**Hand-over note: visit to a warehouse equipment rental firm**

They want a low, driverless indoor carrier that drives under a load stand, lifts it, carries it and sets it down. They would take 150 a year. Their customers hire for weeks or months, so the units get knocked, come back dirty and are handled by people who have never seen one. It is a mid-priced product: it has to earn its keep on hire, but a cheap one that stands in the workshop is no use to them.

What it must do:
- Carry 1,000 kg, stand included, with the load's centre up to 1.2 m above the floor.
- Fit their stands. The top is 1,200 wide and 1,000 deep with a flat underside 420 mm above the floor, and the legs leave 1,050 mm between them. The feet must travel at least 20 mm off the floor. Lifting may take 6 s.
- Turn on the spot, loaded, inside a 1.8 m circle.
- Travel at 0.9 m/s or more when loaded, in both directions.
- Cope with dusty concrete, 3 % ramps and 5 mm door sills. Indoors and dry.
- Last an 8-hour shift, driving about half of the time. Their docks and chargers are 48 V.
- Follow magnetic tape on the floor and take orders over the site's wireless network.
- Work among people on foot, to ISO 3691-4. Anyone at any corner must be able to stop it.

What the rental trade adds:
- Their vans' hoists take 350 kg.
- A unit with a flat battery must be freed and towed away by site staff.
- Battery and drive wheels are changed at the customer's, with hand tools.
- Damaged outer panels should be replaceable one at a time.

How it lifts, steers and is built is open, and so are suppliers.

The designer's answer:

## What 420 mm and 1,000 kg demand
I allow 300 kg for the vehicle, so 1,300 kg or 12.75 kN stands on the floor. Four lifting points under a rigid stand never share evenly. In the worst case two opposite ones bear everything, 4.9 kN each.

- **Ramp start:** 3 % slope 383 N, 0.3 m/s² 390 N, rolling at 1.5 % 191 N: 0.96 kN.
- **Sill:** a 100 mm caster meeting a 5 mm edge needs 0.48 of its load. The rear pair, which leads in reverse, bears up to 3.4 kN, so 1.7 kN, or 1.8 kN with the other wheels' rolling.
- **Height:** everything fixed must stay well below 420, and the pads must rise well past it.

## Choices that fix the layout

| Question | Chosen | Rejected, and why |
|---|---|---|
| Steering | Two driven wheels at mid-length, steered by speed difference | One steered drive at an end turns about the far axle, 470 from the middle. The far corner then sweeps √(1,100² + 460²) = 1,190, a 2.4 m circle |
| Wheel load | Rockers that share the weight | Springs: 1.8 kN of pull at a friction of 0.4 needs 4.5 kN on the drive wheels. The empty vehicle weighs 2.9 kN, so such springs would lift it off its casters |
| Lift | Four screw jacks, linked by shafts | A central scissor takes the space of battery and electronics. Hydraulic cylinders need a pump and a means of staying level |
| Detection | Two 270° scanners at opposite corners, looking through a slot round the body | One scanner can't cover both directions of travel |

The body is 1,260 × 920, the deck 385 high and the ground clearance 25. Hinges are the highest fixed parts, at 394. Pads lie at 389 and rise 60.

## Keeping the drive wheels pressed down
Each rocker is a 20 mm plate on a 25 mm pin, 150 behind the drive axle and 320 ahead of the rear caster. With the front casters 620 ahead of the pins, the drive wheels bear 320/620 = 52 % of the weight, empty or laden. That is 3.3 kN each when laden. Grip at 0.4 is 2.6 kN, against 1.8 needed at the casters and 6.6 × 31/95 = 2.2 when the drive wheels themselves mount a sill.

The rockers swing from −3.2° to +2.3°, enough for a crest of 17 mm or a hollow of 12. The break of a 3 % ramp needs 470 × 0.03 / 2 = 7. Running forwards, each rear caster bears 1.39 kN, 295 mm behind the place where the tail narrows to 58 mm: over 20 × 58²/6 that gives 37 MPa. The 12 mm caster pad, 126 wide and 100 mm from the load, sees 46 MPa. S355 yields at 355, which leaves room for shocks.

The gearbox's own bearings carry the wheel (675 kg rated, 336 needed). A cup-shaped hub puts the tyre over them, so no second bearing has to be lined up. The tyre is pressed on with up to 0.18 mm of interference.

## Torque and force

| Axis | Needed | Available |
|---|---|---|
| Drive wheel | 48 N m for the ramp start; 3.3 kN × 31 mm = 103 N m to mount a sill | 2.39 × 30 × 0.94 = 67 N m rated, 190 peak; gearbox 130 rated, 210 peak |
| Lift, all pads | 9.8 kN plus the pads' own weight, about 10 kN | 11.5 kN rated at 20 % efficiency of jacks and belts, 18 peak |
| One jack | 4.9 kN | 25 kN |

All three motors are the same: 48 V, 750 W, with a 1.5 N m brake and an encoder. Even without friction, the lift asks only 10 kN × 0.25 mm / 2π = 0.4 N m of its brake. At 3,000 rpm the wheels turn at 100 rpm, 1.05 m/s.

## Four pads that rise together
The lift motor drives two belts, one to a shaft on each side, and each shaft turns a front and a rear jack. One shaft turn lifts 1 mm. The shafts are plain: their clamp hubs are tightened once the pads stand level. Each ram slides in a bush, and a collar on its foot stops it 3 mm beyond each end of the stroke. Skirts under the pads keep the deck's holes closed to fingers while they rise.

## A frame that carries the rear jacks behind the pivots
The rear jacks stand 200 behind the pins. With 4.9 kN on the pair, the frame sees 981 N m there. Top rails and base plate lie 334 apart, so each takes 2.9 kN: under 6 MPa even if one side's rail bears it all. The 12 mm shelves under the jacks work harder. At most 4.9 kN acts 75 mm from the side girder. Each shelf has 148 mm of width left at its windows, which gives 104 MPa even without counting the bulkhead below.

## Pieces at 150 a year
No piece justifies a forming tool, so nearly everything is laser-cut, folded, sawn or turned.

| Pieces | Material | Process, and what it asks |
|---|---|---|
| Frame, rockers | S355 plate and 40 × 40 × 4 tube | Laser, saw, weld; bearing and gearbox seats machined after welding |
| Hubs | Cast iron | Turned; pilot and tyre seat held true to each other |
| Rams / struts | C45, hard chromed / aluminium 6061 | Turned, milled; rams ground |
| Pads, ram heads, bumpers | S235 | Laser, fold, weld, powder coat |
| Deck / side covers | S235 / DC01 | Laser, fold |
| Hoods, console, hatch | Aluminium 5052 | Laser, fold; light enough for friction hinges |
| Corner covers | DC01 walls, S235 tops and knob guards | Laser, fold, weld; two screws free each |
| Trays, belt guards | Galvanised sheet | Laser, fold; no paint |

Bought: motors, gearboxes, jacks, casters, tyres, belts, couplings, hinges, battery, drives, controls and sensors.

## Power, stops and cables
A 48 V, 50 Ah battery stands low ahead of the axle. The drives' current passes a fuse, an isolator and two contactors. A safety controller reads four corner stop buttons, both scanners and both wheel encoders. It drops the contactors and applies the brakes. A magnetic sensor follows the tape, and charging contacts look out of the rear.

Motor leads hang in loops at the rockers. Hood leads run along the hinge line, so they twist rather than bend. There are no hoses.

## Assembly and service
1. Weld, machine and coat the frame, then hang it from its four eyes.
2. Fit the rockers from below, drives and wheels from the side, then the casters.
3. Fit the jacks, level the rams and clamp the shafts. Then fit the power plate, and after it the lift motor, which overhangs it, and the belts.
4. Fit the control plate, battery, bumpers, side covers, deck, pads, corner covers, belt guards and hoods.

The battery lifts out through the hatch once its plugs and four screws are out. With the side cover off and the vehicle raised, six screws free a wheel. With a 24 V pack plugged into the rescue inlet, the console's brake release frees the wheels for towing by the eyes.

## Check against the brief

| Target | Verdict |
|---|---|
| 1,000 kg | Met by calculation; proof load to be tested. The lift's rated margin is about 15 % and rests on the assumed efficiency |
| Load centre at 1.2 m | Full load met by calculation: a reverse stop down a ramp counts as 1 + 0.3 = 1.3 m/s², and rocking starts at 1.5. Not shown for a light load, see reverse stops below; to be tested |
| Under the stand | Met: 26 mm free above; 921 over the stop buttons leaves 64 a side |
| Feet 20 mm up, in 6 s | Met: 449 − 420 = 29 mm; full stroke 60 / 12.5 = 4.8 s |
| 1.8 m circle | Met: 1.54 m for the vehicle, 1.56 m for the stand |
| 0.9 m/s | Met: 1.05 m/s |
| Ramps, sills, dust | Torque and rocker travel met by calculation. Grip isn't shown: a sill takes a friction of 0.33, and the 0.4 is assumed; to be tested on dusty concrete |
| 8 hours at 48 V | Driving 200 W × 4 h at 70 % = 1.1 kWh, electronics about 100 W × 8 h = 0.8, of 2.4. The drives' logic, wheel brakes and converter losses must still be added; to be tested. The firm must be asked for its docks' contact positions and charging voltage |
| Tape, wireless | Provided; to be tested. The only tape sensor is in front and trails in reverse: steering by it must be worked out, or a second one fitted at the rear |
| Stop at any corner | Met: a button on each, beyond the ends of the stand |
| ISO 3691-4 | To be tested and assessed |
| 350 kg hoist | 300 kg estimated; to be weighed |
| Towing, site repairs | Provided; times to be tested. A bumper's screws are reached with its corner covers off |
| Mid price | Not costed |

**Reverse stops.** The frame rests on pins only 150 behind its middle. In reverse, a normal stop is therefore held to 1 m/s². If power or a drive fails, the brakes act alone. Brakes of 4 N m would give 2.4 kN / 1,300 kg = 1.85 m/s². With the load's centre above roughly 0.95 m (an estimate to be tested), the frame would then rock back onto the rockers' tails and the front casters would lift about 25 mm. The rear casters, at least 430 behind the middle, would keep it from tipping over. I keep the pins there for the sake of constant wheel grip, so the motor brakes have only 1.5 N m: 2 × 1.5 × 30 / 0.1 m = 0.9 kN still holds the 383 N of a ramp.

They slow a full load at 0.9 kN / 1,300 kg = 0.7 m/s², and a light one of 200 kg at 0.9 kN / 500 kg = 1.8. With the pads up, a load centred at 1.2 m has its centre about 1.2 m above the pins, and the frame's 250 kg about 0.2. Moments about the pins then put the rocking at 9.81 × 0.15 × 1,250 / (1,000 × 1.2 + 250 × 0.2) = 1.5 m/s² for the full load, and at 2.3 for the light one. With rolling drag and gearbox losses the light one slows at (900 / 0.94 + 74) / 500 = 2.1, only about a tenth below. The brakes' highest torque must therefore be obtained from their maker, and this sum redone, before release. Reverse stops must be tested with both loads at a load centre of 1.2 m.

The price is a longer way to stop. On the brakes alone, as in a forward stop by button or scanner, a full load needs 0.8 m on the level. Down a ramp it slows at (900 − 383) / 1,300 = 0.4 m/s² and needs 1.4 m. At full speed the scanners' fields therefore reach 2 m in both directions: 1.4, another 0.3 for the 0.3 s I allow until the brakes bite, and 0.3 to spare.

**Isolator knob.** It stands 36 mm proud of the front face, ahead of the bumper, where it would take the first knock. Two 4 mm plates welded to the corner cover beside it reach 38 mm and take the knock of a flat face instead. A post narrower than the 70 mm between them can still strike the knob. So can a corner, or a round post up to 0.6 m thick: it bulges in between the plates by 35² / (2 × 300) = 2 mm or more, and 2 mm is all they stand proud of the knob. This stays open: the switch must be recessed until its knob lies behind the front face.

**Stand legs.** A carried stand's legs are in the scanners' view, so the side fields leave them out unless the pads are down. They also hide anyone behind them, so the safety controller holds turns with a stand to a creep speed. I set it at 0.3 m/s at the stand's corners, 0.78 m from the middle: 22° a second, or 4 s for a quarter turn. Whether that is slow enough beside people is to be tested.

design.py (build123d, millimetres) builds the pieces and their assembly, and ends with product, the parts list, where each made piece names the folder of its shop programs. Part 1 of 4:

FILE: design.py
"""Low-profile lifting AGV for 1,000 kg: welded steel frame, two rockers with a drive wheel and a caster each, two front casters, four linked screw jacks.

The front, with the console, faces -y; the robot's left is +x. Plates and covers are dimensioned from the robot's centre lines.
"""
import math

from build123d import *


# ---------------------------------------------------------------- body
HALF_W, HALF_L = 460, 630  # over the upper corner covers
DECK_Z, UPPER_Z, LOWER_Z, SKIRT_Z = 385, 228, 162, 25  # deck, the scanner slot's two edges, ground clearance
SEAM_Y, GAP = 443, 1  # seam between the deck and the end covers; half its width
HOOD_X = 255
WAIST_X, WAIST_Y, WAIST_CUT = 376, 540, 86  # the octagon behind the scanner slot
CLEAR = {3: 3.4, 4: 4.5, 5: 5.5, 6: 6.6, 8: 9, 10: 11}  # clearance holes
PITCH = {3: 0.5, 4: 0.7, 5: 0.8, 6: 1, 8: 1.25, 10: 1.5, 12: 1, 16: 2, 19: 1, 22: 1.5}
CLINCH_HOLE = {3: 4.2, 4: 5.4}  # for self-clinching nuts and standoffs
SINK = 2.24  # ISO 10642: countersink over thread diameter
LEAD_IN = 0.5  # chamfer at the mouth of a seat
SIDES = {"left": 1, "right": -1}
CORNERS = {"front left": (1, -1), "front right": (-1, -1), "rear right": (-1, 1), "rear left": (1, 1)}

# ---------------------------------------------------------------- deck, pads, hatch
DECK_X, DECK_T, DECK_DROP = 450, 3, 25
# The robot drives in under a stand that clears it by 10 to 40, and carries it raised: the lowered pads bear nothing.
PAD_X, PAD_Y, PAD_W, PAD_L, PAD_T, PAD_PROUD, PAD_GAP = 293, 350, 115, 120, 6, 4, 3
PAD_SCREWS = (86, 90)
HATCH_W, HATCH_L, HATCH_T, HATCH_GAP = 406, 660, 3, 2
GASKET_T, GASKET_GAP, GASKET_W = 1.5, 1, 4  # foam, squeezed by a third
LEDGE_T, LEDGE_LAP, LEDGE_IN = 2, 20, 12
HATCH_Z = DECK_Z - DECK_T + GASKET_GAP
PULL_AT, PULL_W, PULL_L, PULL_RIM, PULL_DEEP, PULL_LIP = (-135, -10), 50, 124, 6, 22, 10
LOCK_AT, LOCK_CAM, CAM_W, CAM_RAMP = (-137, -170), 62, 16, (6, 1.2)
HATCH_PIVOT_X, HATCH_PIVOT_Z, HATCH_HINGE_Y, HATCH_OPEN = 221, 375, 105, 90  # the open hatch stands inside the pads' way
HATCH_HINGE_SCREWS, DECK_HINGE_SCREWS = (172, 187), (230, 248)
DECK_SCREW_X, DECK_SCREW_Y = 378, (-405, -135, 135, 405)

# ---------------------------------------------------------------- hoods and console
SKIN_T = 1.5
APRON_Z, APRON_Y = 68, HALF_L - SKIN_T
WINDOW_W, WINDOW_H, WINDOW_Z = 134, 28, 136
LATCH_X, LATCH_Z, LATCH_CAM = 232, 96, 35
LATCH_D, LATCH_FLATS, LATCH_BARREL, LATCH_GRIP = 19, 16, 10, 12.5  # 1 mm of the grip is for paint and scatter
HINGE_X, HINGE_RISE, HINGE_W, HINGE_LEAF, HINGE_SCREW_X, HINGE_SCREW_Y, LEAF_T = 210, 5, 40, 24, 11, 17, 4
HOOD_OPEN = 180 + math.degrees(math.atan((2 * HINGE_RISE - PAD_PROUD) / (SEAM_Y - PAD_Y + PAD_L / 2)))  # an open hood lies back on two pads
RIB_Y = 468
RECESS_X, RECESS_Y, RECESS_Z, SLOPE, SLOPE_L = 205, 495, 291, 35, 162
# on the console: x across, then the distance up the slope
FASCIA_W, FASCIA_H, FASCIA_T, FASCIA_UP = 382, 144, 2, 84
FASCIA_SCREWS = [(x, up) for up in (19, 150) for x in (-184, 0, 184)]
SCREEN_AT, SCREEN_W, SCREEN_H, SCREEN_RIM, SCREEN_DEEP = (-99, 85), 152, 114, 4, 34
SCREEN_STRAP_T, SCREEN_SCREW_X = 2, 50
BUTTON_X, BUTTON_UP, SELECTOR_UP = (50, 104, 158), 116, 62
FUSE_CAPS = [(8, 37 + 29.5 * k) for k in range(4)]
BUTTON_HOLE, BEZEL_D, BLOCK_DEEP = 22.3, 29.5, 40  # IEC 60947-5-1, 22 mm controls
FAN_X, FAN_Z, FAN_S, FAN_T, FAN_PITCH = 110, 305, 80, 25, 71.5
GRILLE_D, GRILLE_PITCH, VENT_W = 76, 8, 5
VENT_Z, VENT_L, VENT_PITCH, VENTS = 295, 60, 16, 15
SIDE_SKIRT_X, SIDE_SCREWS = 420, [(y, 195) for y in (-400, -280, 280, 400)]

# ---------------------------------------------------------------- corner covers and bumpers
CORNER_CUT, CORNER_T, CORNER_TOP_T = 75, 2, 3
CORNER_SCREWS = [(370, -474), (284, -508)]
ANTENNA_AT, ANTENNA_L, ANTENNA_W, ANTENNA_H, ANTENNA_TURN = (374, -558), 80, 38, 6, -40
STOP_Z, STOP_PLATE, STOP_PLATE_T, STOP_SCREWS = 340, 68, 2, 54
ISOLATOR_AT, ISOLATOR_S, ISOLATOR_T, ISOLATOR_SCREWS, ISOLATOR_DEEP = (-302, 316), 64, 10, 48, 52
KNOB_GUARD_OUT, KNOB_GUARD_T, KNOB_GUARD_GAP = 38, 4, 3  # the isolator's knob stands 36 proud
METER_AT, METER_CUT = (313, 344), (45.2, 22.2)  # IEC 61554, 48 x 24 panel meter
SCANNER_WINDOW, SCANNER_WINDOW_Z = (50, 16), 250
BUMPER_X, BUMPER_R, BUMPER_T, SILL_Z = 455, 50, 3, 66
SLIT_X, SLIT_Y, SLIT_Z, SLIT_H = 360, 540, 112, 26
GUARD_HOLE_AT, GUARD_HOLE = (417, -487), (14, 36)
GUARD_SCREWS = [(275, -478), (312, -485)]
BAR_L, BAR_H, BAR_T, BAR_SCREW_X, BAR_SCREW_Z = 620, 50, 10, 286, 38
TAB_W, TAB_T, TAB_OUT, TOE_SCREWS, TOE_DEEP = 44, 3, 16, 28, 22  # corner sensor and its tab

# ---------------------------------------------------------------- frame
PLATE_T, SHELF_T, GUSSET_T, LUG_T = 6, 12, 8, 10
TUBE, TUBE_WALL = 40, 4
BASE_Z, SHELF_Z = SKIRT_Z + PLATE_T, LOWER_Z - BUMPER_T  # top faces
SHELF_UNDER = SHELF_Z - SHELF_T
RAIL_Z = DECK_Z - DECK_T - TUBE / 2
GIRDER_X, GIRDER_Y, BULKHEAD_Y, SHELF_Y, CROSS_Y = 368, 450, 259, 535, 438
POST_X, RAIL_X = GIRDER_X - TUBE / 2, GIRDER_X + TUBE / 2
POST_L = RAIL_Z - TUBE / 2 - SHELF_Z
WHEEL_NOTCH_X, WHEEL_NOTCH_Y = 260, 92  # open to the rear: the rocker goes in from below
SHELF_WINDOW_X, SHELF_WINDOW_W, SHELF_WINDOWS = 125, 90, {-322: 88, -480: 40}  # y: length; the floor under the belts is closed
INLET_Y, INLET_PITCH, INLETS, INLET_SLOT = 95, 30, 13, (70, 10)  # cooling air comes in under the power plate
BULKHEAD_PITCH, BULKHEAD_WINDOW, BULKHEAD_NOTCH_W, BULKHEAD_NOTCH_Z = 140, (110, 64), 32, 129
ARCH_FOOT_Y, ARCH_TOP_Y, ARCH_Z, ARCH_R = 145, 120, 240, 50  # the wheel comes out through the girder's arch
GIRDER_SLOT_Z, GIRDER_SLOT_PITCH, GIRDER_SLOT = 291, 190, (160, 48)
GUSSET_X, GUSSET_Y = (262, 320, 388), (-524, -486)
LUG_NOSE = 30  # ahead of the pivot
EYE_AT, EYE_COLLAR, EYE_RING, EYE_WIRE, EYE_L = (222, -515), 25, 45, 10, 17  # DIN 580 M10, under the hoods: for slings and for towing

# ---------------------------------------------------------------- running gear
WHEEL_D, WHEEL_W, TRACK = 200, 50, 680
AXLE_Z = WHEEL_D / 2
CASTER_X, CASTER_Y, CASTER_D, CASTER_TRAIL, CASTER_H, CASTER_PLATE_T = 300, 470, 100, 40, 120, 8
CASTER_PLATE, CASTER_HOLES = (133, 108), (105, 80)
SHIM_T = 2  # above each front caster; chosen so that the four pads stand level
BLOCK_T = SHELF_UNDER - SHIM_T - CASTER_H
# Each rocker shares its pivot's load 320 : 150 between the drive wheel and the rear caster. Laden or empty, the drive wheels bear half of the weight.
PIVOT_X, PIVOT_Y, PIVOT_Z = 312, 150, 65
ARM_X, ARM_T, ARM_AXLE_R, ARM_PIVOT_R = 290, 20, 75, 34  # outer face, thickness, radii
ARM_BELLY_Z, ARM_BELLY_Y, ARM_TIP_Y, ARM_TIP_H = 62, (215, 335), 410, 12  # behind its belly the arm rises over the swivelling caster
CASTER_PAD_T, CASTER_PAD_FROM, CASTER_PAD_NECK, CASTER_PAD_END = 12, 340, 40, CASTER_Y + CASTER_PLATE[1] / 2
STOP_BAR_L, STOP_BAR_H, STOP_BAR_T, STOP_BAR_SCREW_X, STOP_BAR_SCREW_Z = 132, 30, 10, (-54, -38, 38, 54), 42
ARM_MIDDLE = ARM_X - ARM_T / 2
PIN_D, PIN_PLAY, PIN_L, PIN_SLOT, PIN_SLOT_R = 25, 0.04, 138, 4.5, 0.5
BUSH_OD, BUSH_L, BUSH_FLANGE = 28, 16.5, 1.5
PIVOT_TUBE_D, PIVOT_TUBE_L, END_PLAY = 42, 100, 0.5
LUG_IN = PIVOT_TUBE_L / 2 + BUSH_FLANGE + END_PLAY
KEEPER_T, KEEPER_SCREWS = 4, [(22, -16), (22, 16)]
# The wheel's gearbox carries the wheel on its own taper roller bearings. Lengths run along the axle, from the arm's outer face.
REDUCER_FLANGE_D, REDUCER_FLANGE_T, REDUCER_SPIGOT, REDUCER_BACK, REDUCER_PCD, REDUCER_SCREWS = 146, 10, 112, 60, 130, 6
OUTPUT_D, OUTPUT_T, OUTPUT_FACE, OUTPUT_PILOT, OUTPUT_PCD, OUTPUT_TAP_DEEP = 100, 14, 70, 50, 80, 12
TYRE_AT, TYRE_BORE, TYRE_PRESS = TRACK / 2 - WHEEL_W / 2 - ARM_X, 140, 0.18  # a press-on band, bore H7, on a seat turned to h8: the fit alone drives it and holds it on
HUB_D, HUB_COLLAR_D, HUB_CUP_D, HUB_FROM, HUB_END = TYRE_BORE + TYRE_PRESS, 146, 118, TYRE_AT - 5, OUTPUT_FACE + 10

# ---------------------------------------------------------------- servo motors and gearboxes
MOTOR_S, MOTOR_SPIGOT, MOTOR_PCD, MOTOR_SHAFT, MOTOR_FLANGE_T = 80, 70, 90, 19, 8
STATOR_L, BRAKE_L, ENCODER_L, SOCKET_H = 90, 32, 23, 14
SOCKET_AT = {"power": -68, "brake": -108, "encoder": -134}
GEAR_S, GEAR_SPIGOT, GEAR_PCD, GEAR_SHAFT = 90, 80, 100, 20
WHEEL_RATIO, LIFT_GEAR_L, LIFT_SHAFT_L, LIFT_RATIO = 30, 88, 50, 4
GEAR_KEY_W, GEAR_KEY_TOP = 6, GEAR_SHAFT / 2 + 2.8  # DIN 6885 on a 20 shaft
ADAPTER_L, COLLAR_D, COLLAR_Z, COLLAR_SCREW_X, COLLAR_SEAT = 40.2, 48, 12, 15.5, 7  # the slit collar that grips the motor's shaft
MOTOR_NM, MOTOR_RPM = 2.39, 3000

# ---------------------------------------------------------------- lift
STROKE, OVERTRAVEL, LEAD, WORM_RATIO, SCREW_D = 60, 3, 6, 6, 30  # the hard stops lie beyond the limit switches
JACK_H, JACK_SPIGOT, JACK_HALF, JACK_FOOT_T, WORM_OFF, WORM_UP, WORM_D, WORM_END = 70, 3, 44, 10, 34, 35, 16, 96
JACK_HOLES = [(x, y) for x in (-68, 52) for y in (-26, 26)]
NUT_D, NUT_L, NUT_PEG = 45, 45, 5
HEAD_W, HEAD_L, HEAD_T, HEAD_R, PAD_SKIRT_H = 107, 112, 10, 3, STROKE + 4
PAD_Z = DECK_Z + PAD_PROUD - PAD_T
RAM_D, RAM_PLAY, RAM_BORE, RAM_PCD, RAM_Z = 60, 0.08, 32, 46, SHELF_Z + JACK_H + JACK_SPIGOT + OVERTRAVEL
RAM_FOOT_D, RAM_FOOT_L, RAM_SPOT_D, RAM_SPOT = 68, 20, 9, 0.4  # the stop collar, and the seat on it for the stop pin
RAM_L = PAD_Z - HEAD_T - RAM_Z
STRUT_Z, STRUT_L, STRUT_D, STRUT_BORE, STRUT_LIP, STRUT_FLANGE_D, STRUT_FLANGE_T, STRUT_PCD = SHELF_Z + JACK_H, 140, 76, RAM_FOOT_D + 0.4, RAM_D + 0.4, 100, 8, 88
GUIDE_OD, GUIDE_L, WIPER_OD, WIPER_L = 65, 40, 70, 7
STOP_PIN_Z, STOP_PIN_D, STOP_PIN_H, STOP_SLOT_W = RAM_Z + 13, 8, 15.5, 8.2
LIMIT_L, LIMIT_GAP = 48, 1.2  # the gap is set by the switch's two nuts
ROD_X, ROD_Z = PAD_X - WORM_OFF, SHELF_Z + WORM_UP
KEY_W, KEY_DEEP = 5, 3  # DIN 6885 on a 16 shaft
COUPLING_D, COUPLING_HUB, COUPLING_GAP, JAWS, JAW_L, JAW_ROOT_D = 40, 25, 16, 4, 14, 26
CLAMP_SCREW_X, CLAMP_SEAT = 13.5, 5
ROD_L = 2 * (PAD_Y - WORM_END - COUPLING_GAP - 2)  # the clamp hubs take up 2 either way at each end
BELT_PITCH, BELT_W, BELT_TEETH, PULLEY_TEETH = 5, 15, 136, 30  # HTD 5M
PULLEY_R, PULLEY_FACE = BELT_PITCH * PULLEY_TEETH / (2 * math.pi), BELT_W + 2
PULLEY_HUB_D, PULLEY_HUB_L, PULLEY_FLANGE, BELT_LAND, BELT_BACK = 36, 8, 1.5, 0.57, 1.15
# Each belt has an idler on its back, which bends the upper run by 11 degrees. Raised in its slot, it leaves 4.7 of slack.
IDLER_D, IDLER_W, IDLER_SLOT, SPACER_D, SPACER_L, BELT_BEND = 40, 20, (-6, 26), 20, 10, math.radians(11)
IDLER_REACH = PULLEY_R + BELT_BACK + IDLER_D / 2
BELT_C = ((BELT_TEETH - PULLEY_TEETH) * BELT_PITCH + 2 * IDLER_REACH * (math.tan(BELT_BEND) - BELT_BEND)) / (1 + 1 / math.cos(BELT_BEND))
BELT_SLOPE, IDLER_OFF = math.acos(ROD_X / BELT_C), IDLER_REACH / math.cos(BELT_BEND) - BELT_C / 2 * math.tan(BELT_BEND)
LIFT_Y, LIFT_Z, BELT_Y = 392, ROD_Z + BELT_C * math.sin(BELT_SLOPE), (417, 437)
IDLER_X, IDLER_Z = ROD_X / 2 + IDLER_OFF * math.sin(BELT_SLOPE), (ROD_Z + LIFT_Z) / 2 + IDLER_OFF * math.cos(BELT_SLOPE)
BRACKET_T, BRACKET_FOOT_Y, BRACKET_SCREWS = 5, 354, [(x, 370) for x in (-195, -62, 62, 195)]
BOX_X = GIRDER_X - TUBE - 2  # the belts' box reaches from post to post
BRACKET_STEPS = [(210, 178), (232, 240), (BOX_X, 296)]  # half width, and the height up to which it holds: round the jack's foot and its body
BELT_GUARD_Y, BELT_GUARD_Z, BELT_GUARD_FOOT = (398, 462), 300, (205, 38)
BELT_GUARD_SCREWS = [(50, 490), (195, 490)]

# ---------------------------------------------------------------- electrics
TRAY_T = 2
BATTERY_W, BATTERY_L, BATTERY_H, BATTERY_Y, BATTERY_EAR = 330, 160, 265, -172, 16
POWER_SOCKET, CHARGE_SOCKET = (45, 45, 24), (-45, 55, 20)  # on the battery: x, y, height
BATTERY_SCREWS = [(x, BATTERY_Y + y) for x in (-173, 173) for y in (-50, 50)]
POWER_X, POWER_Y, POWER_Z, POWER_FOOT = 235, (-62, 230), 177, 24
POWER_SCREWS = [(x, y) for x in (-210, 210) for y in (POWER_Y[0] - 14, POWER_Y[1] + 14)]
POWER_WINDOW_PITCH, POWER_WINDOW = 150, (116, 90)
GROMMETS, GROMMET_HOLE = [(105, 195), (-105, 195)], 40
SADDLE_X, LOOP_Y, LOOP_Z, LOOP_DROP = (130, -150), -475, 370, 15  # the cables that cross a hood's hinge
CONTROL_X, CONTROL_Y, CONTROL_Z, CONTROL_FOOT = 180, (-520, -275), 181, 26
CONTROL_SCREWS = [(x, y) for x in (-195, 195) for y in (-490, -300)]
EAR_T = 3
# units on the two plates: their places, and the M4 holes in their ears
POWER_UNITS = {
    "Servo drive": ([(-190, 20), (-130, 20), (-70, 20)], [(0, -68), (0, 68)]),
    "Contactor": ([(15, -10), (80, -10)], [(0, -34), (0, 34)]),
    "Main fuse": ([(140, -5)], [(0, -42), (0, 42)]),
    "Control fuse": ([(114, 100), (144, 100)], [(0, -32), (0, 32)]),
    "Converter": ([(197, 20)], [(0, -60), (0, 60)]),
    "Precharge resistor": ([(48, 55)], [(-31, 0), (31, 0)]),
    "Fuse block": ([(30, 90)], [(-55, 0), (55, 0)]),
    "Bus bar": ([(30, 126)], [(-55, 0), (55, 0)]),
    "Brake chopper": ([(190, 160)], [(0, -51), (0, 51)]),
}
CONTROL_UNITS = {
    "Computer": ([(-86, -462)], [(x, y) for x in (-80, 80) for y in (-38, 38)]),
    "Inertial sensor": ([(95, -330)], [(0, -26), (0, 26)]),
    "Sounder": ([(148, -330)], [(0, -27), (0, 27)]),
}
DIN_AT, DIN_L, DIN_SCREWS = (-52, -325), 240, [(-105, 0), (105, 0)]
DIN_MODULES = {"Safety controller": (-135, 68, 95), "Input output module": (-65, 68, 70), "Network switch": (-5, 48, 85), "Wireless client": (40, 38, 78)}  # x, width, height
BOARD_AT, BOARD_W, BOARD_L, BOARD_T, STANDOFF_L = (90, -460), 140, 100, 1.6, 10
BOARD_HOLES = [(x, y) for x in (-65, 65) for y in (-45, 45)]
BOARD_PLUGS = {name: (20 * k - 50, -35) for k, name in enumerate(("supply", "computer", "controllers", "console", "drives", "rescue"))}
BOARD_PLUGS |= {name: (18 * k - 52, 38) for k, name in enumerate(("fans", "left brake", "right brake", "lift brake"))} | {"command": (60, 5)}
# The waist's shadow on a scanner's view ends within the robot's own width.
SCANNER_AT, SCANNER_S, SCANNER_H, SCANNER_HEAD, SCANNER_SCREWS = (368, -552), 80, 60, 54, 50
HANGER_T, HANGER_SCREW_Z = 4, (310, 328)
NOSE_T, NOSE_W, NOSE_Y, NOSE_SCREWS, NOSE_UNIT_X, NOSE_UNIT_Z = 3, 80, 598, [(-25, -515), (25, -515)], 22.5, 130
TRACK_SCREW_X, TRACK_Z, STRAP_T, STRAP_TRAIL, WASHER_T = 60, 42, 2, 55, 0.8


# ================================================================ helpers
def at(origin, way=(0, 0, 1), across=None):
    """A place whose z points along way and whose x points along across."""
    return Location(Plane(origin=origin, x_dir=across, z_dir=way))


def grid(width, length):
    return [(x * width / 2, y * length / 2) for x in (-1, 1) for y in (-1, 1)]


def ring(diameter, count=4, start=45):
    return [(diameter / 2 * math.cos(a), diameter / 2 * math.sin(a)) for a in (math.radians(start + 360 * k / count) for k in range(count))]


def both(points):
    """The points and their mirror images across the centre line."""
    return [(side * x, y) for side in (1, -1) for x, y in points]


def unit_holes(units):
    return [(x + u, y + v) for places, holes in units.values() for x, y in places for u, v in holes]


def folded(points, thickness, radii=None, plane=Plane.XY):
    """Section of a folded sheet. One face runs through points and the metal lies to its left; radii are the inside ones, one thickness if left out."""
    face = [Vector(*p) for p in points]
    ways = [(b - a).normalized() for a, b in zip(face, face[1:])]
    lefts = [Vector(-w.Y, w.X) for w in ways]
    other = [p + (a + b) * (thickness / (1 + a.dot(b))) for p, a, b in zip(face, lefts[:1] + lefts, lefts + lefts[-1:])]
    with BuildSketch(plane) as section:
        Polygon(*[(p.X, p.Y) for p in face + other[::-1]], align=None)
        for k, radius in enumerate(radii or [thickness] * (len(face) - 2), 1):
            inside, outside = (other[k], face[k]) if ways[k - 1].cross(ways[k]).Z > 0 else (face[k], other[k])
            fillet(section.vertices().sort_by_distance(outside)[0], radius + thickness)
            fillet(section.vertices().sort_by_distance(inside)[0], radius)
    return section.sketch


def turned(outside, bore=()):
    """Half section of a round piece about z, from (diameter, z) points that both run from its lower to its upper end."""
    bore = bore or [(0, outside[0][1]), (0, outside[-1][1])]
    with BuildSketch(Plane.XZ) as section:
        Polygon(*[(d / 2, z) for d, z in [*outside, *bore[::-1]]], align=None)
    return section.sketch


def chamfered(d, z0, z1, size=0.5):
    """One diameter from z0 to z1 with both edges broken; a negative size for a bore."""
    return [(d - 2 * size, z0), (d, z0 + abs(size)), (d, z1 - abs(size)), (d - 2 * size, z1)]


ON = (Align.CENTER, Align.CENTER, Align.MIN)
UNDER = (Align.CENTER, Align.CENTER, Align.MAX)
ENDS = [Location(), Rot(0, 0, 180)]  # front, rear
FRONT_FACE = Plane.XZ.offset(HALF_L)
CONSOLE = Plane(origin=(0, -HALF_L + SKIN_T, RECESS_Z), x_dir=(1, 0, 0), z_dir=(0, -math.sin(math.radians(SLOPE)), math.cos(math.radians(SLOPE))))
HOOD_SCREWS = [(x + u, -SEAM_Y - HINGE_SCREW_Y) for x in (-HINGE_X, HINGE_X) for u in (-HINGE_SCREW_X, HINGE_SCREW_X)]
SCANNER_HOLES = [(SCANNER_AT[0] + u, SCANNER_AT[1] + v) for u, v in ring(SCANNER_SCREWS * math.sqrt(2), start=0)]


def chamfer_face(hand):
    """Outer face of a front corner cover's chamfer."""
    return Plane(origin=(hand * (HALF_W - CORNER_CUT / 2), -HALF_L + CORNER_CUT / 2, 0), x_dir=(1, hand, 0), z_dir=(hand, -1, 0))


# ================================================================ welded frame
def make_base_plate():
    with BuildPart() as plate:
        with BuildSketch():
            Rectangle(2 * (GIRDER_X + PLATE_T), 2 * (BULKHEAD_Y + PLATE_T))
            with Locations(*both([(WHEEL_NOTCH_X + 75, -WHEEL_NOTCH_Y)])):
                RectangleRounded(150, 2 * BULKHEAD_Y, 15, align=(Align.CENTER, Align.MIN), mode=Mode.SUBTRACT)
            with Locations((0, INLET_Y)), GridLocations(INLET_PITCH, 0, INLETS, 1):
                SlotOverall(*INLET_SLOT, rotation=90, mode=Mode.SUBTRACT)
            with Locations(*BATTERY_SCREWS, *POWER_SCREWS):
                Circle(6 / 2, mode=Mode.SUBTRACT)
        extrude(amount=PLATE_T)
    return plate.part


def make_bulkhead():
    """The rockers pass through the rear one's notches. Both bulkheads have all holes."""
    height = SHELF_UNDER - BASE_Z
    with BuildPart() as plate:
        with BuildSketch():
            Rectangle(2 * (GIRDER_X + PLATE_T), height, align=(Align.CENTER, Align.MIN))
            with Locations((0, height / 2)), GridLocations(BULKHEAD_PITCH, 0, 3, 1):
                RectangleRounded(*BULKHEAD_WINDOW, 20, mode=Mode.SUBTRACT)
            with Locations(*both([(ARM_MIDDLE, 0)])):
                RectangleRounded(BULKHEAD_NOTCH_W, 2 * (BULKHEAD_NOTCH_Z - BASE_Z), 6, mode=Mode.SUBTRACT)
            with Locations(*both([(ARM_MIDDLE + x, STOP_BAR_SCREW_Z - BASE_Z) for x in STOP_BAR_SCREW_X])):
                Circle(6 / 2, mode=Mode.SUBTRACT)
        extrude(amount=PLATE_T)
    return plate.part


def make_shelf():
    """Carries two jacks above, and the front one two casters below. Both shelves have all holes."""
    with BuildPart() as plate:
        with BuildSketch() as outline:
            with Locations((0, -BULKHEAD_Y)):
                Rectangle(2 * GIRDER_X, SHELF_Y - BULKHEAD_Y, align=(Align.CENTER, Align.MAX))
            fillet(outline.vertices().group_by(Axis.Y)[0], 12)
            for y, length in SHELF_WINDOWS.items():
                with Locations(*both([(SHELF_WINDOW_X, y)])):
                    RectangleRounded(SHELF_WINDOW_W, length, 15, mode=Mode.SUBTRACT)
            with Locations(*both([(CASTER_X + x, -CASTER_Y + y) for x, y in grid(*CASTER_HOLES)] + [EYE_AT])):
                Circle(10 / 2, mode=Mode.SUBTRACT)
            with Locations(*both([(PAD_X + x, -PAD_Y + y) for x, y in JACK_HOLES] + GUARD_SCREWS), *[(x, -y) for x, y in BRACKET_SCREWS]):
                Circle(8 / 2, mode=Mode.SUBTRACT)
            with Locations(*CONTROL_SCREWS, *NOSE_SCREWS, *both([(x, -y) for x, y in BELT_GUARD_SCREWS if (x, -y) not in CONTROL_SCREWS])):
                Circle(6 / 2, mode=Mode.SUBTRACT)
        extrude(amount=SHELF_T)
    return plate.part


def make_girder():
    top = RAIL_Z - TUBE / 2
    with BuildPart() as plate:
        with BuildSketch() as outline:
            half = [(ARCH_TOP_Y, ARCH_Z), (ARCH_FOOT_Y, SHELF_UNDER), (GIRDER_Y, SHELF_UNDER), (GIRDER_Y, top)]
            Polygon(*half, *[(-y, z) for y, z in half[::-1]], align=None)
            fillet(outline.vertices().filter_by(lambda v: abs(v.X) < ARCH_TOP_Y + 1), ARCH_R)
            with Locations((0, GIRDER_SLOT_Z)), GridLocations(GIRDER_SLOT_PITCH, 0, 3, 1):
                SlotOverall(*GIRDER_SLOT, mode=Mode.SUBTRACT)
            with Locations(*SIDE_SCREWS):
                Circle(5 / 2, mode=Mode.SUBTRACT)
            with Locations(*both([(PAD_Y, STOP_PIN_Z), (PAD_Y, STOP_PIN_Z + STROKE)])):
                Circle(12.5 / 2, mode=Mode.SUBTRACT)  # the lift's limit switches
        extrude(amount=PLATE_T)
    return plate.part


def square_tube(plane):
    with BuildSketch(plane) as section:
        RectangleRounded(TUBE, TUBE, 1.5 * TUBE_WALL)
        RectangleRounded(TUBE - 2 * TUBE_WALL, TUBE - 2 * TUBE_WALL, 0.5 * TUBE_WALL, mode=Mode.SUBTRACT)
    return section.sketch


def make_post():
    with BuildPart() as post:
        extrude(square_tube(Plane.XY), amount=POST_L)
        with BuildSketch(Plane.XZ.offset(TUBE / 2)):
            with Locations(*[(0, z - SHELF_Z) for z in HANGER_SCREW_Z]):
                Circle(4 / 2)
        extrude(amount=-TUBE_WALL, mode=Mode.SUBTRACT)
    return post.part


def make_cross_rail():
    with BuildPart() as rail:
        extrude(square_tube(Plane.YZ), amount=GIRDER_X + TUBE, both=True)
        with BuildSketch(Plane.XY.offset(TUBE / 2)):
            with Locations(*[(x, CROSS_Y - SEAM_Y + HINGE_SCREW_Y) for x, _ in HOOD_SCREWS]):
                Circle(4 / 2)
        extrude(amount=-TUBE_WALL, mode=Mode.SUBTRACT)
    return rail.part


def make_side_rail():
    with BuildPart() as rail:
        extrude(square_tube(Plane.XZ), amount=CROSS_Y - TUBE / 2, both=True)
        with BuildSketch(Plane.XY.offset(TUBE / 2)):
            with Locations(*[(DECK_SCREW_X - RAIL_X, y) for y in DECK_SCREW_Y]):
                Circle(4 / 2)
        extrude(amount=-TUBE_WALL, mode=Mode.SUBTRACT)
    return rail.part


def make_gusset():
    root, (inner, knee, outer), (front, corner) = -CROSS_Y - TUBE / 2, GUSSET_X, GUSSET_Y
    with BuildPart() as plate:
        with BuildSketch() as outline:
            Polygon((inner, root), (inner, front), (knee, front), (outer, corner), (outer, root), align=None)
            fillet(outline.vertices().filter_by(lambda v: v.Y < root - 1), 8)
            with Locations(*CORNER_SCREWS):
                Circle(6 / 2, mode=Mode.SUBTRACT)
            with Locations(*GUARD_SCREWS):  # the driver reaches the bumper's screws through these
                Circle(14 / 2, mode=Mode.SUBTRACT)
        extrude(amount=GUSSET_T)
    return plate.part


def make_pivot_lug():
    """Welded to the rear bulkhead; the inner one stands on the base plate, and the outer one bears the girder."""
    back, foot, top = BULKHEAD_Y - PIVOT_Y, BASE_Z - PIVOT_Z, SHELF_UNDER - PIVOT_Z
    with BuildPart() as lug:
        with BuildSketch() as outline:
            Polygon((-LUG_NOSE, foot), (back, foot), (back, top), (0, top), (-LUG_NOSE, LUG_NOSE), align=None)
            fillet(outline.vertices().group_by(Axis.X)[0], 15)
            with Locations(*KEEPER_SCREWS):
                Circle(6 / 2, mode=Mode.SUBTRACT)
        extrude(amount=LUG_T)
        revolve(turned(chamfered(PIN_D, 0, LUG_T, -LEAD_IN)), mode=Mode.SUBTRACT)
    return lug.part


# ================================================================ rockers and wheels
def swing_to(y, z, height):
    """Degrees by which a point turns about the rockers' pivot until it stands at this height."""
    y, z, height = y - PIVOT_Y, z - PIVOT_Z, height - PIVOT_Z
    return math.degrees(math.asin(height / math.hypot(y, z)) - math.atan(z / y))


DIP = swing_to(CASTER_PAD_END, CASTER_H + CASTER_PAD_T, SHELF_UNDER)  # the caster pad meets the shelf: the drive wheel follows a hollow of 12
CREST = swing_to(BULKHEAD_Y + PLATE_T + STOP_BAR_T, SKIRT_Z + STOP_BAR_H, ARM_BELLY_Z)  # the belly meets the stop bar: it rides a crest of 17


def make_arm_plate():
    """The rocker: the wheel's gearbox at its front, the pivot behind that, and the caster pad on its tail."""
    (belly_from, belly_to), low = ARM_BELLY_Y, PIVOT_Z - ARM_PIVOT_R
    with BuildPart() as plate:
        with BuildSketch() as outline:
            Polygon((0, AXLE_Z - ARM_AXLE_R), (PIVOT_Y + ARM_PIVOT_R / 2, low), (belly_from, ARM_BELLY_Z), (belly_to, ARM_BELLY_Z), (ARM_TIP_Y, CASTER_H - ARM_TIP_H), (ARM_TIP_Y, CASTER_H),
                    (PIVOT_Y + ARM_PIVOT_R, CASTER_H), (0, AXLE_Z + ARM_AXLE_R - 10), align=None)
            fillet(outline.vertices().filter_by(lambda v: PIVOT_Y < v.X < ARM_TIP_Y), ARM_PIVOT_R)
            with Locations((0, AXLE_Z)):
                Circle(ARM_AXLE_R)
                with PolarLocations(REDUCER_PCD / 2, REDUCER_SCREWS):
                    Circle(8 / 2, mode=Mode.SUBTRACT)
            with Locations((PIVOT_Y, PIVOT_Z)):
                Circle(PIVOT_TUBE_D / 2 + 0.2, mode=Mode.SUBTRACT)
        extrude(amount=ARM_T)
        with Locations((0, AXLE_Z)):
            add(make_round(chamfered(REDUCER_SPIGOT, 0, ARM_T, -LEAD_IN)), mode=Mode.SUBTRACT)  # H8: centres the gearbox, and the motor passes through
    return plate.part


def make_caster_pad():
    """About the caster's axis. Its neck is welded on the arm's tail; it is turned over for the right rocker."""
    (width, length), neck, front = CASTER_PLATE, ARM_MIDDLE - CASTER_X, CASTER_PAD_FROM - CASTER_Y
    with BuildPart() as plate:
        with BuildSketch() as outline:
            Polygon((neck - CASTER_PAD_NECK / 2, front), (neck + CASTER_PAD_NECK / 2, front), (width / 2, -length / 2), (width / 2, length / 2), (-width / 2, length / 2), (-width / 2, -length / 2), align=None)
            fillet(outline.vertices(), 12)
            with Locations(*grid(*CASTER_HOLES)):
                Circle(10 / 2, mode=Mode.SUBTRACT)
        extrude(amount=CASTER_PAD_T)
    return plate.part


def make_caster_block():
    with BuildPart() as block:
        Box(*CASTER_PLATE, BLOCK_T, align=ON)
        with Locations(*grid(*CASTER_HOLES)):
            Hole(CLEAR[10] / 2)
    return block.part


def make_caster_shim():
    with BuildPart() as shim:
        with BuildSketch():
            RectangleRounded(*CASTER_PLATE, 3)
            with Locations(*grid(*CASTER_HOLES)):
                Circle(CLEAR[10] / 2, mode=Mode.SUBTRACT)
        extrude(amount=SHIM_T)
    return shim.part


def make_stop_bar():
    """Closes the bulkhead's notch under the rocker, which comes down on it."""
    with BuildPart() as bar:
        with BuildSketch():
            with Locations((0, SKIRT_Z)):
                RectangleRounded(STOP_BAR_L, STOP_BAR_H, 4, align=(Align.CENTER, Align.MIN))
            with Locations(*[(x, STOP_BAR_SCREW_Z) for x in STOP_BAR_SCREW_X]):
                Circle(CLEAR[6] / 2, mode=Mode.SUBTRACT)
        extrude(amount=STOP_BAR_T)
    return bar.part


TUBE_OUTSIDE = chamfered(PIVOT_TUBE_D, -PIVOT_TUBE_L / 2, PIVOT_TUBE_L / 2)
TUBE_BORE = chamfered(BUSH_OD, -PIVOT_TUBE_L / 2, PIVOT_TUBE_L / 2, -1)


def make_pivot_tube():
    with BuildPart() as tube:
        revolve(turned(TUBE_OUTSIDE, TUBE_BORE))
    return tube.part


PIN_FROM = -LUG_IN - LUG_T - 1.3
PIN_OUTSIDE = chamfered(PIN_D - PIN_PLAY, PIN_FROM, PIN_FROM + PIN_L, 1)
PIN_SLOT_AT, PIN_SLOT_W = LUG_IN + LUG_T + KEEPER_T / 2, KEEPER_T + 0.2


def make_pivot_pin():
    with BuildPart() as pin:
        revolve(turned(PIN_OUTSIDE, [(0, PIN_FROM), (0, PIN_FROM + PIN_L - 3), (3.5, PIN_FROM + PIN_L)]))  # the centre hole stays
        with BuildSketch(Plane.XZ), Locations((PIN_D / 2, PIN_SLOT_AT)):
            RectangleRounded(2 * PIN_SLOT, PIN_SLOT_W, PIN_SLOT_R)  # the keeper lies in this slot
        extrude(amount=PIN_D, both=True, mode=Mode.SUBTRACT)
    return pin.part


def make_keeper():
    with BuildPart() as plate:
        with BuildSketch():
            with Locations((PIN_D / 2 - PIN_SLOT + PIN_SLOT_R, 0)):
                RectangleRounded(25, 54, 3, align=(Align.MIN, Align.CENTER))
            with Locations(*KEEPER_SCREWS):
                Circle(CLEAR[6] / 2, mode=Mode.SUBTRACT)
        extrude(amount=KEEPER_T)
    return plate.part


HUB_BACK = [(HUB_COLLAR_D - 1, HUB_FROM), (HUB_COLLAR_D, HUB_FROM + 0.5)]
HUB_FRONT = [(HUB_COLLAR_D, TYRE_AT - 0.5), (HUB_COLLAR_D - 1, TYRE_AT), (HUB_D, TYRE_AT), (HUB_D, TYRE_AT + WHEEL_W), (HUB_D - 2, HUB_END)]
HUB_CUP = [(HUB_CUP_D + 2, HUB_FROM), (HUB_CUP_D, HUB_FROM + 1), (HUB_CUP_D, OUTPUT_FACE - 3), (HUB_CUP_D - 6, OUTPUT_FACE)]
HUB_PILOT = chamfered(OUTPUT_PILOT, OUTPUT_FACE, HUB_END, -LEAD_IN)


def make_wheel_hub():
    """A cup over the gearbox, so that the tyre runs above its bearings. The output flange alone centres and carries it."""
    with BuildPart() as hub:
        revolve(turned(HUB_BACK + HUB_FRONT, HUB_CUP + HUB_PILOT))
        with PolarLocations(OUTPUT_PCD / 2, REDUCER_SCREWS):
            Hole(CLEAR[8] / 2)
    return hub.part


# ================================================================ lift
GUIDE_AT, LIP_AT = STRUT_L - WIPER_L - GUIDE_L, JACK_SPIGOT + RAM_FOOT_L + STROKE + 2 * OVERTRAVEL
STRUT_OUTSIDE = [(STRUT_FLANGE_D, 0), (STRUT_FLANGE_D, STRUT_FLANGE_T - 0.5), (STRUT_FLANGE_D - 1, STRUT_FLANGE_T), (STRUT_D, STRUT_FLANGE_T), (STRUT_D, STRUT_L - 0.5), (STRUT_D - 1, STRUT_L)]
STRUT_LOWER = [(STRUT_BORE + 1, 0), (STRUT_BORE, 0.5), (STRUT_BORE, LIP_AT), (STRUT_LIP + 2, LIP_AT), (STRUT_LIP, LIP_AT + 1)]
STRUT_UPPER = [(STRUT_LIP, GUIDE_AT), (GUIDE_OD, GUIDE_AT), (GUIDE_OD, STRUT_L - WIPER_L - 1), (GUIDE_OD + 1, STRUT_L - WIPER_L), (WIPER_OD, STRUT_L - WIPER_L), (WIPER_OD, STRUT_L - 0.5), (WIPER_OD + 1, STRUT_L)]
SLOT_MIDDLE, SLOT_L = STOP_PIN_Z - STRUT_Z + STROKE / 2, STROKE + 2 * OVERTRAVEL + STOP_PIN_D + 2


def make_strut():
    """Guides the ram. The slot keeps it from turning, and the lip under the bush is its upper stop."""
    with BuildPart() as strut:
        revolve(turned(STRUT_OUTSIDE, STRUT_LOWER + STRUT_UPPER))
        with BuildSketch(Plane.YZ):
            with Locations((0, SLOT_MIDDLE)):
                SlotOverall(SLOT_L, STOP_SLOT_W, rotation=90)
        extrude(amount=STRUT_D, mode=Mode.SUBTRACT)
        with Locations(*ring(STRUT_PCD)):
            Hole(CLEAR[6] / 2)
    return strut.part


RAM_TAP_DEEP, STOP_PIN_SEAT = 16, RAM_FOOT_D / 2 - RAM_SPOT
RAM_FOOT = chamfered(RAM_FOOT_D, 0, RAM_FOOT_L)
RAM_STEM = [(RAM_D - RAM_PLAY, RAM_FOOT_L), *chamfered(RAM_D - RAM_PLAY, RAM_FOOT_L, RAM_L, 1)[2:]]
RAM_INSIDE = [(NUT_D + 1, 0), (NUT_D, 0.5), (NUT_D, NUT_L), (RAM_BORE, NUT_L), (RAM_BORE, RAM_L)]


def make_ram():
    """Its collar stops on the jack below and on the strut's lip above; either stop bears the motor's whole push."""
    with BuildPart() as ram:
        revolve(turned(RAM_FOOT + RAM_STEM, RAM_INSIDE))
        with Locations(at((STOP_PIN_SEAT, 0, STOP_PIN_Z - RAM_Z), (1, 0, 0))):
            Hole(6 / 2)
            Cylinder(RAM_SPOT_D / 2, 2 * RAM_SPOT, align=ON, mode=Mode.SUBTRACT)
        with Locations(*[(x, y, RAM_L) for x, y in ring(RAM_PCD)]):
            Cylinder(6 / 2, RAM_TAP_DEEP, align=UNDER, mode=Mode.SUBTRACT)
            Cylinder(5 / 2, RAM_TAP_DEEP + 3, align=UNDER, mode=Mode.SUBTRACT)
    return ram.part


def make_ram_head():
    with BuildPart() as plate:
        with BuildSketch():
            RectangleRounded(HEAD_W, HEAD_L, HEAD_R)
            with Locations(*grid(*PAD_SCREWS)):
                Circle(6 / 2, mode=Mode.SUBTRACT)
        extrude(amount=HEAD_T)
        with Locations(*[(x, y, HEAD_T) for x, y in ring(RAM_PCD)]):
            CounterSinkHole(CLEAR[6] / 2, 6 * SINK / 2, counter_sink_angle=90)
    return plate.part


def make_pad_skirt():
    """Two of these close the deck's hole all through the stroke, so that no finger gets under a pad."""
    with BuildPart() as skirt:
        extrude(folded([(0, HEAD_L / 2), (HEAD_W / 2, HEAD_L / 2), (HEAD_W / 2, -HEAD_L / 2), (0, -HEAD_L / 2)], SKIN_T, [HEAD_R, HEAD_R]), amount=PAD_SKIRT_H, dir=(0, 0, -1))
    return skirt.part


def make_pad():
    with BuildPart() as plate:
        with BuildSketch():
            RectangleRounded(PAD_W, PAD_L, 10)
        extrude(amount=PAD_T)
        with Locations(*[(x, y, PAD_T) for x, y in grid(*PAD_SCREWS)]):
            CounterSinkHole(CLEAR[6] / 2, 6 * SINK / 2, counter_sink_angle=90)
    return plate.part


def make_lift_rod():
    """Plain: its clamp hubs are tightened once the front and the rear pad stand level."""
    with BuildPart() as rod:
        revolve(turned(chamfered(WORM_D, -ROD_L / 2, ROD_L / 2)))
    return rod.part


def make_lift_bracket():
    """Carries the lift's gearbox and both idlers, and is the front wall of the belts' box."""
    back, (foot, knee) = LIFT_Y + BRACKET_T, BRACKET_STEPS[0]
    with BuildPart() as bracket:
        extrude(folded([(BRACKET_FOOT_Y, SHELF_Z), (back, SHELF_Z), (back, knee)], BRACKET_T, [8], Plane.YZ), amount=foot, both=True)
        with BuildSketch(Plane.XZ.offset(-back)):
            for (_, bottom), (half, top) in zip(BRACKET_STEPS, BRACKET_STEPS[1:]):
                with Locations((0, bottom)):
                    Rectangle(2 * half, top - bottom, align=(Align.CENTER, Align.MIN))
            with Locations((0, LIFT_Z)):
                Circle(GEAR_SPIGOT / 2 + 0.2, mode=Mode.SUBTRACT)
                with Locations(*ring(GEAR_PCD)):
                    Circle(CLEAR[6] / 2, mode=Mode.SUBTRACT)
            with Locations(*both([(IDLER_X, IDLER_Z + sum(IDLER_SLOT) / 2)])):
                SlotCenterToCenter(IDLER_SLOT[1] - IDLER_SLOT[0], CLEAR[8], rotation=90, mode=Mode.SUBTRACT)
        extrude(amount=BRACKET_T)
        with Locations(*[(x, y, SHELF_Z) for x, y in BRACKET_SCREWS]):
            Hole(CLEAR[8] / 2)
    return bracket.part


def make_belt_guard():
    """Top and back of the left half of the belts' box. Two screws free it, and it comes out through the open rear hood."""
    (front, back), (foot_x, foot_l) = BELT_GUARD_Y, BELT_GUARD_FOOT
    section = [(back + foot_l, SHELF_Z + TRAY_T), (back, SHELF_Z + TRAY_T), (back, BELT_GUARD_Z), (front, BELT_GUARD_Z)]
    with BuildPart() as guard:
        extrude(folded(section, TRAY_T, plane=Plane.YZ.offset(GAP)), amount=BOX_X - GAP, dir=(1, 0, 0))
        with BuildSketch(Plane.XZ.offset(-back)), Locations((foot_x, SHELF_Z)):
            RectangleRounded(BOX_X, 2 * (BUMPER_T + 2 * TRAY_T), 2, align=(Align.MIN, Align.CENTER))  # clear of the bumper's top
        extrude(amount=foot_l, both=True, mode=Mode.SUBTRACT)
        with Locations(*[(x, y, SHELF_Z) for x, y in BELT_GUARD_SCREWS]):
            Hole(CLEAR[6] / 2)
    return guard.part


def make_right_belt_guard():
    with BuildPart() as guard:
        add(mirror(make_belt_guard(), Plane.YZ, mode=Mode.PRIVATE))
    return guard.part


# ================================================================ deck and hatch
DECK_SCREWS = both([(DECK_SCREW_X, y) for y in DECK_SCREW_Y])
DECK_HINGE_HOLES = [(x, side * HATCH_HINGE_Y) for side in (-1, 1) for x in DECK_HINGE_SCREWS]
HATCH_HINGE_HOLES = [(x, side * HATCH_HINGE_Y) for side in (-1, 1) for x in HATCH_HINGE_SCREWS]


def make_deck():
    low = DECK_Z - DECK_DROP
    with BuildPart() as deck:
        extrude(folded([(DECK_X, low), (DECK_X, DECK_Z), (-DECK_X, DECK_Z), (-DECK_X, low)], DECK_T, plane=Plane.XZ), amount=SEAM_Y - GAP, both=True)
        with BuildSketch(Plane.XY.offset(DECK_Z)):
            RectangleRounded(HATCH_W + 2 * HATCH_GAP, HATCH_L + 2 * HATCH_GAP, 14)
            with Locations(*grid(2 * PAD_X, 2 * PAD_Y)):
                RectangleRounded(PAD_W + 2 * PAD_GAP, PAD_L + 2 * PAD_GAP, 10 + PAD_GAP)
            with Locations(*[(x, end * (SEAM_Y - HINGE_SCREW_Y)) for end in (-1, 1) for x, _ in HOOD_SCREWS]):
                Circle(CLEAR[4] / 2)
        extrude(amount=-DECK_T, mode=Mode.SUBTRACT)
        with Locations(*[(x, y, DECK_Z) for x, y in DECK_SCREWS]):
            CounterSinkHole(CLEAR[4] / 2, 4 * SINK / 2, counter_sink_angle=90)
        with Locations(*[(x, y, DECK_Z) for x, y in DECK_HINGE_HOLES]):
            CounterSinkHole(CLEAR[3] / 2, 3 * SINK / 2, counter_sink_angle=90)
    return deck.part


def horseshoe(outer_x, outer_y, inner_x, inner_y, radius):
    """A strip along three sides of the hatch, open toward its hinges."""
    end = HATCH_W / 2 - 13
    with BuildSketch() as strip:
        Polygon((end, -outer_y), (end, -inner_y), (inner_x, -inner_y), (inner_x, inner_y), (end, inner_y), (end, outer_y), (outer_x, outer_y), (outer_x, -outer_y), align=None)
        fillet(strip.vertices().filter_by(lambda v: v.X < 0), radius)
    return strip.sketch


def make_ledge():
    """The battery lifts straight out between it and the hinges."""
    with BuildPart() as ledge:
        extrude(horseshoe(-HATCH_W / 2 - LEDGE_LAP, HATCH_L / 2 + LEDGE_LAP, LEDGE_IN - HATCH_W / 2, HATCH_L / 2 - LEDGE_IN, 10), amount=LEDGE_T)
    return ledge.part


def make_gasket():
    """Keeps the hatch from rattling. The body is vented, not sealed."""
    with BuildPart() as gasket:
        extrude(horseshoe(-HATCH_W / 2, HATCH_L / 2, GASKET_W - HATCH_W / 2, HATCH_L / 2 - GASKET_W, 12), amount=GASKET_T)
    return gasket.part


def make_hatch():
    with BuildPart() as hatch:
        with BuildSketch():
            RectangleRounded(HATCH_W, HATCH_L, 12)
            with Locations(PULL_AT):
                RectangleRounded(PULL_W - 2 * PULL_RIM + 0.2, PULL_L - 2 * PULL_RIM + 0.2, 2, mode=Mode.SUBTRACT)
            with Locations(LOCK_AT):
                add(latch_hole(), mode=Mode.SUBTRACT)
        extrude(amount=HATCH_T)
        with Locations(*[(x, y, HATCH_T) for x, y in HATCH_HINGE_HOLES]):
            CounterSinkHole(CLEAR[3] / 2, 3 * SINK / 2, counter_sink_angle=90)
    return hatch.part


def latch_hole():
    """Round with two flats, so that the barrel can't turn."""
    with BuildSketch() as hole:
        Circle(LATCH_D / 2 + 0.1)
        Rectangle(2 * LATCH_D, LATCH_FLATS + 0.2, mode=Mode.INTERSECT)
    return hole.sketch


def make_side_cover():
    """Its top edge is tucked behind the deck's flange; the waist is screwed to the girder."""
    face, waist = DECK_X - DECK_T, GIRDER_X + PLATE_T + SKIN_T
    section = [(SIDE_SKIRT_X - 20, SKIRT_Z), (SIDE_SKIRT_X, SKIRT_Z), (SIDE_SKIRT_X, LOWER_Z), (waist, LOWER_Z), (waist, UPPER_Z), (face, UPPER_Z), (face, DECK_Z - 8)]
    with BuildPart() as cover:
        extrude(folded(section, SKIN_T, plane=Plane.XZ), amount=SEAM_Y - GAP, both=True)
        with BuildSketch(Plane.YZ.offset(waist)), Locations(*SIDE_SCREWS):
            Circle(CLEAR[5] / 2)
        extrude(amount=-SKIN_T, mode=Mode.SUBTRACT)
        with BuildSketch(Plane.YZ.offset(face)), Locations((0, VENT_Z)), GridLocations(VENT_PITCH, 0, VENTS, 1):
            SlotOverall(VENT_L, VENT_W, rotation=90)  # vents
        extrude(amount=-SKIN_T, mode=Mode.SUBTRACT)
    return cover.part


# ================================================================ hoods
def hood_top():
    """Top, upper face and soffit of a hood, with the holes for its hinges."""
    with BuildPart() as hood:
        extrude(folded([(-SEAM_Y - GAP, DECK_Z), (-HALF_L, DECK_Z), (-HALF_L, UPPER_Z), (12 - WAIST_Y, UPPER_Z)], SKIN_T, plane=Plane.YZ), amount=HOOD_X, both=True)
        with BuildSketch(Plane.XY.offset(DECK_Z)), Locations(*HOOD_SCREWS):
            Circle(CLINCH_HOLE[4] / 2)
        extrude(amount=-SKIN_T, mode=Mode.SUBTRACT)
    return hood.part


def make_front_hood():
    with BuildPart() as hood:
        add(hood_top())
        with Locations((0, -RECESS_Y, RECESS_Z)):
            Box(2 * RECESS_X, HALF_L, DECK_Z, align=(Align.CENTER, Align.MAX, Align.MIN), mode=Mode.SUBTRACT)
    return hood.part


def make_rear_hood():
    with BuildPart() as hood:
        add(hood_top())
        with BuildSketch(FRONT_FACE), Locations((-FAN_X, FAN_Z), (FAN_X, FAN_Z)):  # fan grilles
            for up in (GRILLE_PITCH * k for k in range(-4, 5)):
                with Locations((0, up)):
                    SlotOverall(math.sqrt(GRILLE_D**2 - 4 * up**2), VENT_W)
            with Locations(*grid(FAN_PITCH, FAN_PITCH)):
                Circle(CLEAR[4] / 2)
        extrude(amount=-SKIN_T, mode=Mode.SUBTRACT)
    return hood.part


def make_apron():
    """The waist, ledge and lower face of a hood."""
    with BuildPart() as apron:
        extrude(folded([(-WAIST_Y, UPPER_Z), (-WAIST_Y, LOWER_Z), (-APRON_Y, LOWER_Z), (-APRON_Y, APRON_Z)], SKIN_T, plane=Plane.YZ), amount=HOOD_X, both=True)
        with BuildSketch(Plane.XZ.offset(APRON_Y)):
            with Locations((0, WINDOW_Z)):
                SlotOverall(WINDOW_W, WINDOW_H)
            with Locations(*both([(LATCH_X, LATCH_Z)])):
                add(latch_hole())
        extrude(amount=-SKIN_T, mode=Mode.SUBTRACT)
    return apron.part

def make_hood_rib():
    """Closes each end of a hood; two more are the cheeks of the console's recess."""
    front, top, low = SKIN_T - HALF_L, DECK_Z - SKIN_T, UPPER_Z + SKIN_T
    with BuildPart() as rib:
        with BuildSketch() as outline:
            Polygon((front, low), (12 - WAIST_Y, low), (-RIB_Y, top - 50), (-RIB_Y, top), (front, top), align=None)
            fillet(outline.vertices().group_by(Axis.X)[0], SKIN_T)
        extrude(amount=SKIN_T / 2, both=True)
    return rib.part


def make_console():
    with BuildPart() as plate:
        with BuildSketch():
            Rectangle(2 * RECESS_X, SLOPE_L, align=(Align.CENTER, Align.MIN))
            with Locations((0, SCREEN_AT[1])):
                RectangleRounded(354, SCREEN_H + 2, 3, mode=Mode.SUBTRACT)
            with Locations(*FASCIA_SCREWS):
                Circle(CLINCH_HOLE[4] / 2, mode=Mode.SUBTRACT)
        extrude(amount=-SKIN_T)
    return plate.part


def make_fascia():
    with BuildPart() as plate:
        with BuildSketch():
            with Locations((0, FASCIA_UP)):
                RectangleRounded(FASCIA_W, FASCIA_H, 6)
            with Locations(SCREEN_AT):
                Rectangle(SCREEN_W - 2 * SCREEN_RIM + 0.6, SCREEN_H - 2 * SCREEN_RIM + 0.6, mode=Mode.SUBTRACT)
            with Locations(*[(x, up) for x in BUTTON_X for up in (BUTTON_UP, SELECTOR_UP)]):
                Circle(BUTTON_HOLE / 2, mode=Mode.SUBTRACT)
            with Locations(*FUSE_CAPS):
                Circle(12.3 / 2, mode=Mode.SUBTRACT)
            with Locations(*FASCIA_SCREWS):
                Circle(CLEAR[4] / 2, mode=Mode.SUBTRACT)
        extrude(amount=FASCIA_T)
    return plate.part


# ================================================================ corner covers
CORNER_IN, CORNER_BACK = HOOD_X + 2 * GAP, -SEAM_Y - GAP
CORNER_FACES = [(CORNER_IN, -HALF_L), (HALF_W - CORNER_CUT, -HALF_L), (HALF_W, CORNER_CUT - HALF_L), (HALF_W, CORNER_BACK)]


def corner_wall(hand, scanner):
    """The wall of a front corner, hand 1 at +x, with the holes for its stop button; at a scanner, with the window for its display."""
    line = [(hand * x, y) for x, y in [(CORNER_IN, 40 - HALF_L), *CORNER_FACES, (HALF_W - 18, CORNER_BACK)]]
    with BuildPart() as wall:
        extrude(folded(line[::hand], CORNER_T, plane=Plane.XY.offset(UPPER_Z)), amount=DECK_Z - CORNER_TOP_T - UPPER_Z, dir=(0, 0, 1))
        with BuildSketch(chamfer_face(hand)):
            with Locations((0, STOP_Z)):
                Circle(BUTTON_HOLE / 2)
                with Locations(*grid(STOP_SCREWS, STOP_SCREWS)):
                    Circle(CLINCH_HOLE[3] / 2)
            if scanner:
                with Locations((0, SCANNER_WINDOW_Z)):
                    RectangleRounded(*SCANNER_WINDOW, 5)
        extrude(amount=-CORNER_T, mode=Mode.SUBTRACT)
    return wall.part


def make_meter_wall():
    with BuildPart() as wall:
        add(corner_wall(1, True))
        with BuildSketch(FRONT_FACE), Locations(METER_AT):
            Rectangle(*METER_CUT)
        extrude(amount=-CORNER_T, mode=Mode.SUBTRACT)
    return wall.part


def make_isolator_wall():
    with BuildPart() as wall:
        add(corner_wall(-1, False))
        with BuildSketch(FRONT_FACE), Locations(ISOLATOR_AT):
            Circle(12 / 2)
            with Locations(*grid(ISOLATOR_SCREWS, ISOLATOR_SCREWS)):
                Circle(CLEAR[4] / 2)
        extrude(amount=-CORNER_T, mode=Mode.SUBTRACT)
    return wall.part


def make_knob_guard():
    """One stands on either side of the isolator's knob and takes the knocks of flat faces; corners and round posts can still reach the knob."""
    with BuildPart() as plate:
        with BuildSketch() as outline:
            Rectangle(ISOLATOR_S, KNOB_GUARD_OUT, align=(Align.CENTER, Align.MIN))
            fillet(outline.vertices().group_by(Axis.Y)[-1], 12)
        extrude(amount=KNOB_GUARD_T)
    return plate.part


def make_scanner_wall():
    return corner_wall(1, True)


def make_plain_wall():
    return corner_wall(-1, False)


def make_corner_top():
    with BuildPart() as plate:
        with BuildSketch() as outline:
            Polygon(*CORNER_FACES, (CORNER_IN, CORNER_BACK), align=None)
            fillet(outline.vertices(), 2 * CORNER_T)
            with Locations(*CORNER_SCREWS):
                Circle(CLEAR[6] / 2, mode=Mode.SUBTRACT)
            with Locations(ANTENNA_AT):
                Circle(8 / 2, mode=Mode.SUBTRACT)
        extrude(amount=CORNER_TOP_T)
    return plate.part


def make_corner_floor():
    """Closes a corner that has no scanner from below, as far as the waist"""
    inner, front, outer, back = CORNER_IN + CORNER_T, CORNER_T - HALF_L, HALF_W - CORNER_T, CORNER_BACK - CORNER_T
    cut = CORNER_CUT - CORNER_T * (2 - math.sqrt(2))
    with BuildPart() as plate:
        with BuildSketch() as outline:
            Polygon((inner, front), (outer - cut, front), (outer, front + cut), (outer, back), (WAIST_X + 2, back), (WAIST_X + 2, WAIST_CUT - WAIST_Y + 2), (WAIST_X - WAIST_CUT - 2, -WAIST_Y + 2), (inner, -WAIST_Y + 2), align=None)
            fillet(outline.vertices(), CORNER_T)
        extrude(amount=CORNER_T)
    return plate.part


def make_stop_plate():
    with BuildPart() as plate:
        with BuildSketch():
            RectangleRounded(STOP_PLATE, STOP_PLATE, 5)
            Circle(BUTTON_HOLE / 2, mode=Mode.SUBTRACT)
            with Locations(*grid(STOP_SCREWS, STOP_SCREWS)):
                Circle(CLEAR[3] / 2, mode=Mode.SUBTRACT)
        extrude(amount=STOP_PLATE_T)
    return plate.part
